**Kick-off: conductive 1000 µL robot pipette tip**

Laboratories running our liquid-handling robots use a fresh tip for every sample. We need our own single-use, unfiltered 1000 µL tip, and the robot must be able to sense electrically through it when the point touches liquid. Volume is 20 million a year. The aim is 2 cents each, in bulk, before racking.

The robot and its trays are fixed:
- **Mandrel:** a metal cone, 5.26 mm across its end, widening 0.07 mm on diameter per mm for 10 mm. It arrives up to 0.4 mm off the tip's axis and pushes with a set force, anywhere from 10 to 30 N.
- **Ejector:** a flat sleeve end, 6.4 mm inside and 7.7 mm outside, pushing with up to 40 N.
- **Tray:** round holes of 6.7 mm at 9 mm pitch. The tray backs up the pick-up push. Leave at least 1 mm between neighbouring tips.

The tip must:
- hold 1000 µL with at least 8 mm of air between liquid and mandrel;
- fill with water in 5 s at no more than 0.1 bar of suction, without leaking at the mandrel;
- measure no more than 30 kΩ from mandrel to point;
- stay on against a 4 N pull after the lightest push;
- put its point at a height that varies by no more than 4 mm from tip to tip (the robot finds the surface by sensing);
- be no longer than 110 mm, yet reach the floor of 75 mm deep tubes with its head outside;
- enter wells 6.4 mm across and 40 mm deep, and vials whose lowest 15 mm is only 4 mm across;
- weigh no more than 1 g, because customers pay for waste by weight;
- work from 4 to 40 °C with water, buffers and ethanol.

The designer's answer:

The tip weighs almost nothing and the liquid adds one gram, so the real loads come from the robot: up to 30 N pushing the mandrel in, the same 30 N going out into the tray, and the ejector's push. Everything else is volume, reach and electrical resistance.

**Getting 1000 µL below a 5.26 mm mandrel**

The bore below the mandrel cannot be wider than the mandrel's end if one core is to draw out upwards. The simplest shape is one long cone. At the full 110 mm, with the mandrel 8 mm deep, it holds π·102/3·(2.63² + 2.63·0.25 + 0.25²) = 816 µL, which is too little. So I use a nearly cylindrical barrel with a cone only at the bottom.

The 4 mm vial foot sets the cone. With a 1.0 mm end and a 5.6 mm barrel, a 20 mm cone would be 4.45 mm across at 15 mm up, and would jam. A 28 mm cone is 3.46 mm there, leaving 0.27 mm a side for a slightly bent tip. A 10 mm radius blends it into the barrel.

At 97 mm overall, the room below a mandrel 8 mm deep is about 1220 µL: 146 in the cone and 1074 above it. A full charge stands 78.5 mm high.

The orifice is 0.5 mm in the 1.0 mm end, which leaves a 0.25 mm wall and a small face for the last drop to cling to. An orifice of 0.8 mm would leave only 0.1 mm of wall. Filling in 5 s means 200 mm³/s through 0.196 mm², or 1.0 m/s. That costs about 0.5 kPa of velocity pressure. With 0.8 kPa of liquid head and some friction, the total stays near 2 kPa, against 10 available.

**Gripping a cone with a bore that scatters**

I first consider a socket with a shoulder, so that every tip sits at the same height. A moulded bore of this size scatters by about ±0.053 mm. A press of 0.054 mm would then run from nothing, which leaks, to 0.107 mm. At a modulus of 1400 MPa that is 0.107/5.31 × 1400 = 28 MPa of hoop stress, above the plastic's roughly 21 MPa. The shoulder loses.

The robot pushes by force, so I let force set the press. The socket is a plain taper matching the mandrel, 5.75 mm under the mouth and 5.26 mm at its end 7.8 mm down, with no stop. The mandrel stops higher in a small tip and deeper in a large one, by 0.053/0.07 = 0.76 mm either way, with the same grip.

The seal should not depend on the whole socket being round, because the wall may sink behind anything thick outside. A separate rubber ring would need a second material and an assembly step, which 2 cents does not allow. Instead I mould a low round ring into the socket, 6.5 mm down, 0.015 mm proud and 5.32 mm across. The wall behind it is 0.56 mm thick, so a ring 0.02 mm proud would take 14.4 N to stretch, and after the lightest push the mandrel's end could stand only 0.03 mm past its crest. The mandrel touches the lower ring at 7.4 mm of entry and stretches it alone until 7.8 mm, at about 14.4 × 0.015/0.02 = 11 N. Then the socket wedges too, and at 30 N the mandrel stands 8 mm deep. The ring is stretched by 0.044 mm, or 0.8%. It also makes the electrical contact.

With friction of 0.2 and a taper of 0.035 a side, the tip lets go at (0.2 − 0.035)/(0.2 + 0.035) = 0.7 of the push that seated it: 21 N after 30, 7 N after 10.

The mouth flares to 6.4 mm over 0.8 mm. It catches a mandrel up to (6.4 − 5.26)/2 = 0.57 mm off centre, and leaves the ejector its full ring of rim, out to 7.68 mm at the top.

**Standing in a 6.7 mm hole**

The tip needs a ledge. If it hung by the rim itself, the collar just below would have to shrink to 6.5 mm to clear the hole by 0.1 mm a side. The socket is 5.74 mm there, so the wall would be 0.38 mm, just where all the plastic has to flow in. Five millimetres further down the socket has narrowed to 5.39 mm, and a 6.5 mm neck has 0.56 mm of wall. The ledge goes there.

A solid collar out to the rim's diameter would do, but it would carry a wall of 1.0 to 1.1 mm down another 5 mm and add about 47 mm³, or 6%, to the plastic in every tip. Six ribs on a 6.6 mm collar give the same ledge, with only 0.43 to 0.56 mm of wall between them. Each rib end is 0.80 mm wide and overlaps the hole by 0.45 mm, so 30 N gives 30/(6 × 0.80 × 0.45) = 14 MPa. Three ribs would see 28 MPa even with the tip centred, well above the plastic's 21. The sealing ring sits 0.5 mm below the rib ends, on even wall.

**A wall that conducts and still fills**

A metal insert to carry the signal is a second part, and the price rules it out. Medical polypropylene is cheap, stands up to water and ethanol, and stretches enough to strip off a small undercut. Plain, it does not conduct, so it is bought as a high-flow compound with conductive carbon black, at 25 Ω·cm or less. Summing length over wall area from ring to point gives about 18 per mm, and 18 × 250 Ω·mm = 4.5 kΩ. The cone makes up more than half of that. The carbon makes the tip opaque, so graduations would be pointless.

At 20 million a year this is injection moulding. Sixteen cavities on an assumed 10 s cycle make 5,760 an hour, or about 3,500 hours a year. The mould parts at the rim's lower edge, so no seam runs down the barrel, and everything outside narrows away from that edge. Rim, collar and ribs have 0.6° of draft. Gates go on two opposite ribs just under the rim, clear of the ejector's face.

One polished core forms the bore. Below the socket it has 0.5° a side, taking the bore from 5.26 to 4.19 mm at the cone. Without that draft the wall there would be (5.6 − 5.26)/2 = 0.17 mm. The outside falls only from 5.95 to 5.6 mm, so the barrel's wall grows from 0.42 to 0.70 mm. That costs some plastic, but it eases the flow on its 96 mm way from gate to point. That the compound fills the 0.42 mm wall must be shown by a flow simulation before the mould is cut. The sealing ring is a shallow groove in the core, and stripping stretches it by about 0.4%. A stripper pushes on the whole rim.

The compound is the only thing bought, and there is nothing to join. Tips are moulded, stripped, checked for flash, bend and short fill, sampled for leaks and resistance, and racked.

**Check against the brief**

*Mandrel.* The mouth catches the mandrel off centre, 0.57 mm against 0.4, but square seating isn't shown (see Tray). Bore scatter, mandrel tolerance, temperature and the range of push together put the mandrel's end about 6.7 to 9.1 mm deep, within its 10 mm of cone. That moves the point by 2.4 mm of the 4 allowed, so height is met, with 1.6 mm left for length and bend. The 4 N pull is met on paper at 7 N, and still at 4.8 N if friction is only 0.1. Ejection takes 21 N of the 40. Both need testing, as does the air seal.

*Tray.* Neighbours clear by 1.3 mm when centred. The 6.5 mm neck has 0.1 mm of play a side, so two tips pushed towards each other still clear by 1.3 − 0.2 = 1.1 mm: met. A 6.3 mm neck would let them come within 0.9 mm. The rib ends carry the push at 14 MPa when the tip is centred. With the tip hard against one side of its hole, one rib overlaps by 0.35 mm and could see 5/(0.80 × 0.35) = 18 MPa, below the plastic's 21; with a 6.3 mm neck it would be 0.25 mm and 25 MPa. Polypropylene weakens with heat, so the compound's strength at 40 °C must be obtained, and the ribs widened if it is under 18 MPa. The close neck lets a centred tip slide only 0.1 mm into line with a mandrel 0.4 mm off. The other 0.3 mm must come from give in the robot or tray, which the buyer has yet to confirm; then square seating must be tried.

*Liquid.* With the mandrel at its deepest, 9.4 mm of air remains against 8: met. Filling takes about 0.02 bar of the 0.1: met. Resistance is 4.5 kΩ in the wall; contact at the ring is to be tested.

*Reach and mass.* Length is 97 mm of the 110 allowed: met. In a 75 mm tube the collar stays 16 mm above the mouth: met. The barrel is 5.68 mm across at 40 mm up, so it enters the 6.4 mm wells: met. The vial foot is met at 3.46 mm against 4. Mass is 784 mm³ at about 1 g/cm³, or 0.8 g against 1 g: met.

*Range, volume and price.* Polypropylene suits the liquids; the seal at 4 and 40 °C is to be tested. Moulding suits the volume. Price is not costed, and quotes for compound, mould and moulding must be set against the 2 cents before release; the single moulding, the moulded-in seal and the ribs serve it.

Some weak spots stay open. Local bending at the ring brings the wall to an estimated 15 MPa against 21, still to be tested, at 40 °C too. At the shallowest seat the mandrel's end is only 0.2 mm past the ring's crest, and after a 10 N push the ring holds alone. The buyer must tell us how far the mandrel's edge is rounded; if by more than 0.2 mm, the socket must be widened to seat it deeper. The barrel's outside has just 0.19° of draft and relies on polish and shrinkage to leave the cavity. Stripping may take about 110 N, or 8 MPa on the rim, which trial shots must confirm. A crash of the point spoils the tip.

design.py (build123d, millimetres) builds the pieces and their assembly, and ends with product, the parts list, where each made piece names the folder of its shop programs. Its other words: bodies: what moves as one, the first standing still; order: each copy with the way it comes from, and how far; stands: false if it is held, hung or bolted down; yearly: how many are made in a year; spec: the ratings, loads, sizes and flows of such a product.

FILE: design.py
"""Conductive robotic pipette tip, 1000 µL, unfiltered: one moulding of carbon-filled polypropylene."""

from math import radians, tan

from build123d import *


COMPOUND = "high-flow medical PP with conductive carbon black, 25 ohm cm at most, melt flow 20 g/10 min"
MATERIAL = "PP medical"

LENGTH = 97
DRAFT = 0.6  # degrees, on rim, collar and ribs

# Head: the ejector pushes on the rim; the rib ends stand on a tray with holes of 6.7 at 9 pitch
RIM_D, RIM_H = 7.7, 1
COLLAR_D, COLLAR_H = 6.6, 6
RIBS, RIB_W = 6, 0.9  # evenly spaced
RIB_TURN = 12

# Shank
NECK_D, NECK_H = 6.5, 10  # 0.1 of play a side in the tray's hole
BARREL_TOP_D, BARREL_END_D = 5.95, 5.6
CONE_H, POINT_D = 28, 1
KNEE_R = 10  # blend of barrel and cone

# Bore; depths run from the rim's top
MOUTH_D, MOUTH_H = 6.4, 0.8  # lead-in for the mandrel
SOCKET_D, SOCKET_H = 5.75, 7  # under the lead-in; a cone with no stop, so that the mandrel goes in until it is tight
TAPER = 0.07  # a mm on the diameter, of socket and mandrel
RING_DEPTH, RING_H, RING_R = 6.5, 0.015, 1  # sealing ring, proud of the socket in the plain wall below the ribs
BORE_D = SOCKET_D - TAPER * SOCKET_H
RING_D = SOCKET_D - TAPER * (RING_DEPTH - MOUTH_H) - 2 * RING_H
BORE_DRAFT = 0.5  # degrees, from socket to cone
ORIFICE_D = 0.5

# The robot's mandrel is a plain cone: it seals in the ring first, then wedges in the socket, which grips and aligns it
ENTRY, NOSE_D = 8, 5.26  # depth of its end at the robot's push, and diameter there
PRESS = NOSE_D + TAPER * (ENTRY - RING_DEPTH) - RING_D  # stretch of the ring on the diameter
WEDGE = PRESS / TAPER  # travel from first touch to the seat
SEAT = WEDGE - 2 * RING_H / TAPER  # the last of it, in which the socket bears too
RING_ON_N, RING_OFF_N = 11, 8  # on the ring alone, at a friction of 0.2
PICK_N, EJECT_N = 30, 21  # the robot's push at pick-up, and the push that frees the tip again
GRAMS, WEIGHT_N = 0.8, 0.008

RIM_Z = LENGTH - RIM_H
SOCKET_Z = LENGTH - MOUTH_H - SOCKET_H
COLLAR_Z = LENGTH - COLLAR_H
RING_Z = LENGTH - RING_DEPTH
NECK_Z = COLLAR_Z - NECK_H
SLOPE = tan(radians(DRAFT))


def turned(outline):
    """A round solid from its (r, z) points, lowest first, blended where barrel and cone meet."""
    with BuildPart() as solid:
        with BuildSketch(Plane.XZ) as section:
            Polygon((0, LENGTH), (0, 0), *outline, align=None)
            fillet(section.vertices().filter_by_position(Axis.Y, CONE_H, CONE_H), KNEE_R)
        revolve(axis=Axis.Z)
    return solid.part


def make_bore():
    """The passage from orifice to mouth. One core forms it; the low, round sealing ring strips off it."""
    passage = turned([
        (ORIFICE_D / 2, 0),
        (BORE_D / 2 - tan(radians(BORE_DRAFT)) * (SOCKET_Z - CONE_H), CONE_H),
        (BORE_D / 2, SOCKET_Z),
        (SOCKET_D / 2, LENGTH - MOUTH_H),
        (MOUTH_D / 2, LENGTH),
    ])
    with BuildPart() as bore:
        add(passage)
        with Locations((0, 0, RING_Z)):
            Torus(RING_D / 2 + RING_R, RING_R, mode=Mode.SUBTRACT)
    return bore.part


def make_outside():
    """Cone, barrel, neck, collar and rim, with the ribs; all narrow away from the rim's lower edge."""
    body = turned([
        (POINT_D / 2, 0),
        (BARREL_END_D / 2, CONE_H),
        (BARREL_TOP_D / 2, NECK_Z),
        (NECK_D / 2, COLLAR_Z),
        (COLLAR_D / 2, RIM_Z),
        (RIM_D / 2, RIM_Z),
        (RIM_D / 2 - SLOPE * RIM_H, LENGTH),
    ])
    rib_h = COLLAR_H - RIM_H
    with BuildPart() as rib:
        with BuildSketch(Plane.YZ):
            with Locations((0, RIM_Z - rib_h / 2)):
                Trapezoid(RIB_W, rib_h, 90 - DRAFT, rotation=180)
        extrude(amount=RIM_D)
        # The crest is round, and flush with the rim
        Cone(RIM_D / 2 - SLOPE * RIM_Z, RIM_D / 2, RIM_Z, align=(Align.CENTER, Align.CENTER, Align.MIN), mode=Mode.INTERSECT)
    with BuildPart() as outside:
        add(body)
        with PolarLocations(0, RIBS):
            add(rib.part)
    return outside.part


def make_tip():
    with BuildPart() as tip:
        add(make_outside())
        add(make_bore(), mode=Mode.SUBTRACT)
    return tip.part


if __name__ == "__main__":
    tip = make_tip()
    assembly = Compound(children=[
        Location((0, 0, 0), (0, 0, RIB_TURN)) * tip,  # Tip-1
    ])

product = {
    "name": "Conductive robotic pipette tip, 1000 µL",
    "yearly": 20_000_000,
    "pieces": {"Tip": {"folder": "tip", "material": MATERIAL, "compound": COMPOUND, "finish": "black plastic"}},
    "bodies": {"tip": ["Tip-1"]},
    "order": [{"put": ["Tip-1"]}],
    "stands": False,  # it hangs in its tray or on the mandrel
    "spec": {
        "size": [RIM_D, RIM_D, LENGTH],
        "grams": GRAMS,
        "mates": [],  # robots' mandrels and trays follow no standard cone or hole
        "wetted": ["Tip-1"],
        "meets": ["water", "ethanol"],
        "range_c": [4, 40],
        "bar": 0.1,
        "ohms": 30_000,  # at most, from sealing ring to point, in COMPOUND
        # 1000 µL of liquid rises 79 mm; above it the passage carries the robot's air
        "flows": [{"of": "water", "bar": 0.1, "in": [0, 0, 1], "out": [0, 0, RIM_Z], "bore": ORIFICE_D}],
        "acts": [
            # The tip hangs still and the robot moves its mandrel into it; the travel is one against the other
            {"act": "tip on", "mate": "robot mandrel", "from": 0, "to": ENTRY,
             "grip": "Tip-1", "at": [RING_D / 2, 0, RING_Z], "hold": "tip tray",
             "by": ["hoop tension and friction of the sealing ring and the socket on the mandrel"],
             "curve": [[0, 0], [ENTRY - WEDGE, 0], [ENTRY - SEAT, RING_ON_N], [ENTRY, PICK_N]], "source": "worked"},
            {"act": "lift", "mate": "tip tray", "from": 0, "to": LENGTH,
             "grip": "Tip-1", "at": [0, 0, LENGTH - COLLAR_H / 2], "hold": "tip tray",
             "by": ["weight"],
             "curve": [[0, WEIGHT_N], [LENGTH, WEIGHT_N]], "source": "worked"},
            {"act": "tip eject", "mate": "robot mandrel", "from": 0, "to": ENTRY,
             "grip": "Tip-1", "at": [(MOUTH_D + RIM_D) / 4, 0, LENGTH], "hold": "robot mandrel",
             "by": ["hoop tension and friction of the sealing ring and the socket on the mandrel"],
             "curve": [[0, EJECT_N], [SEAT, RING_OFF_N], [WEDGE, 0], [ENTRY, -WEIGHT_N]], "source": "worked"},
        ],
    },
}
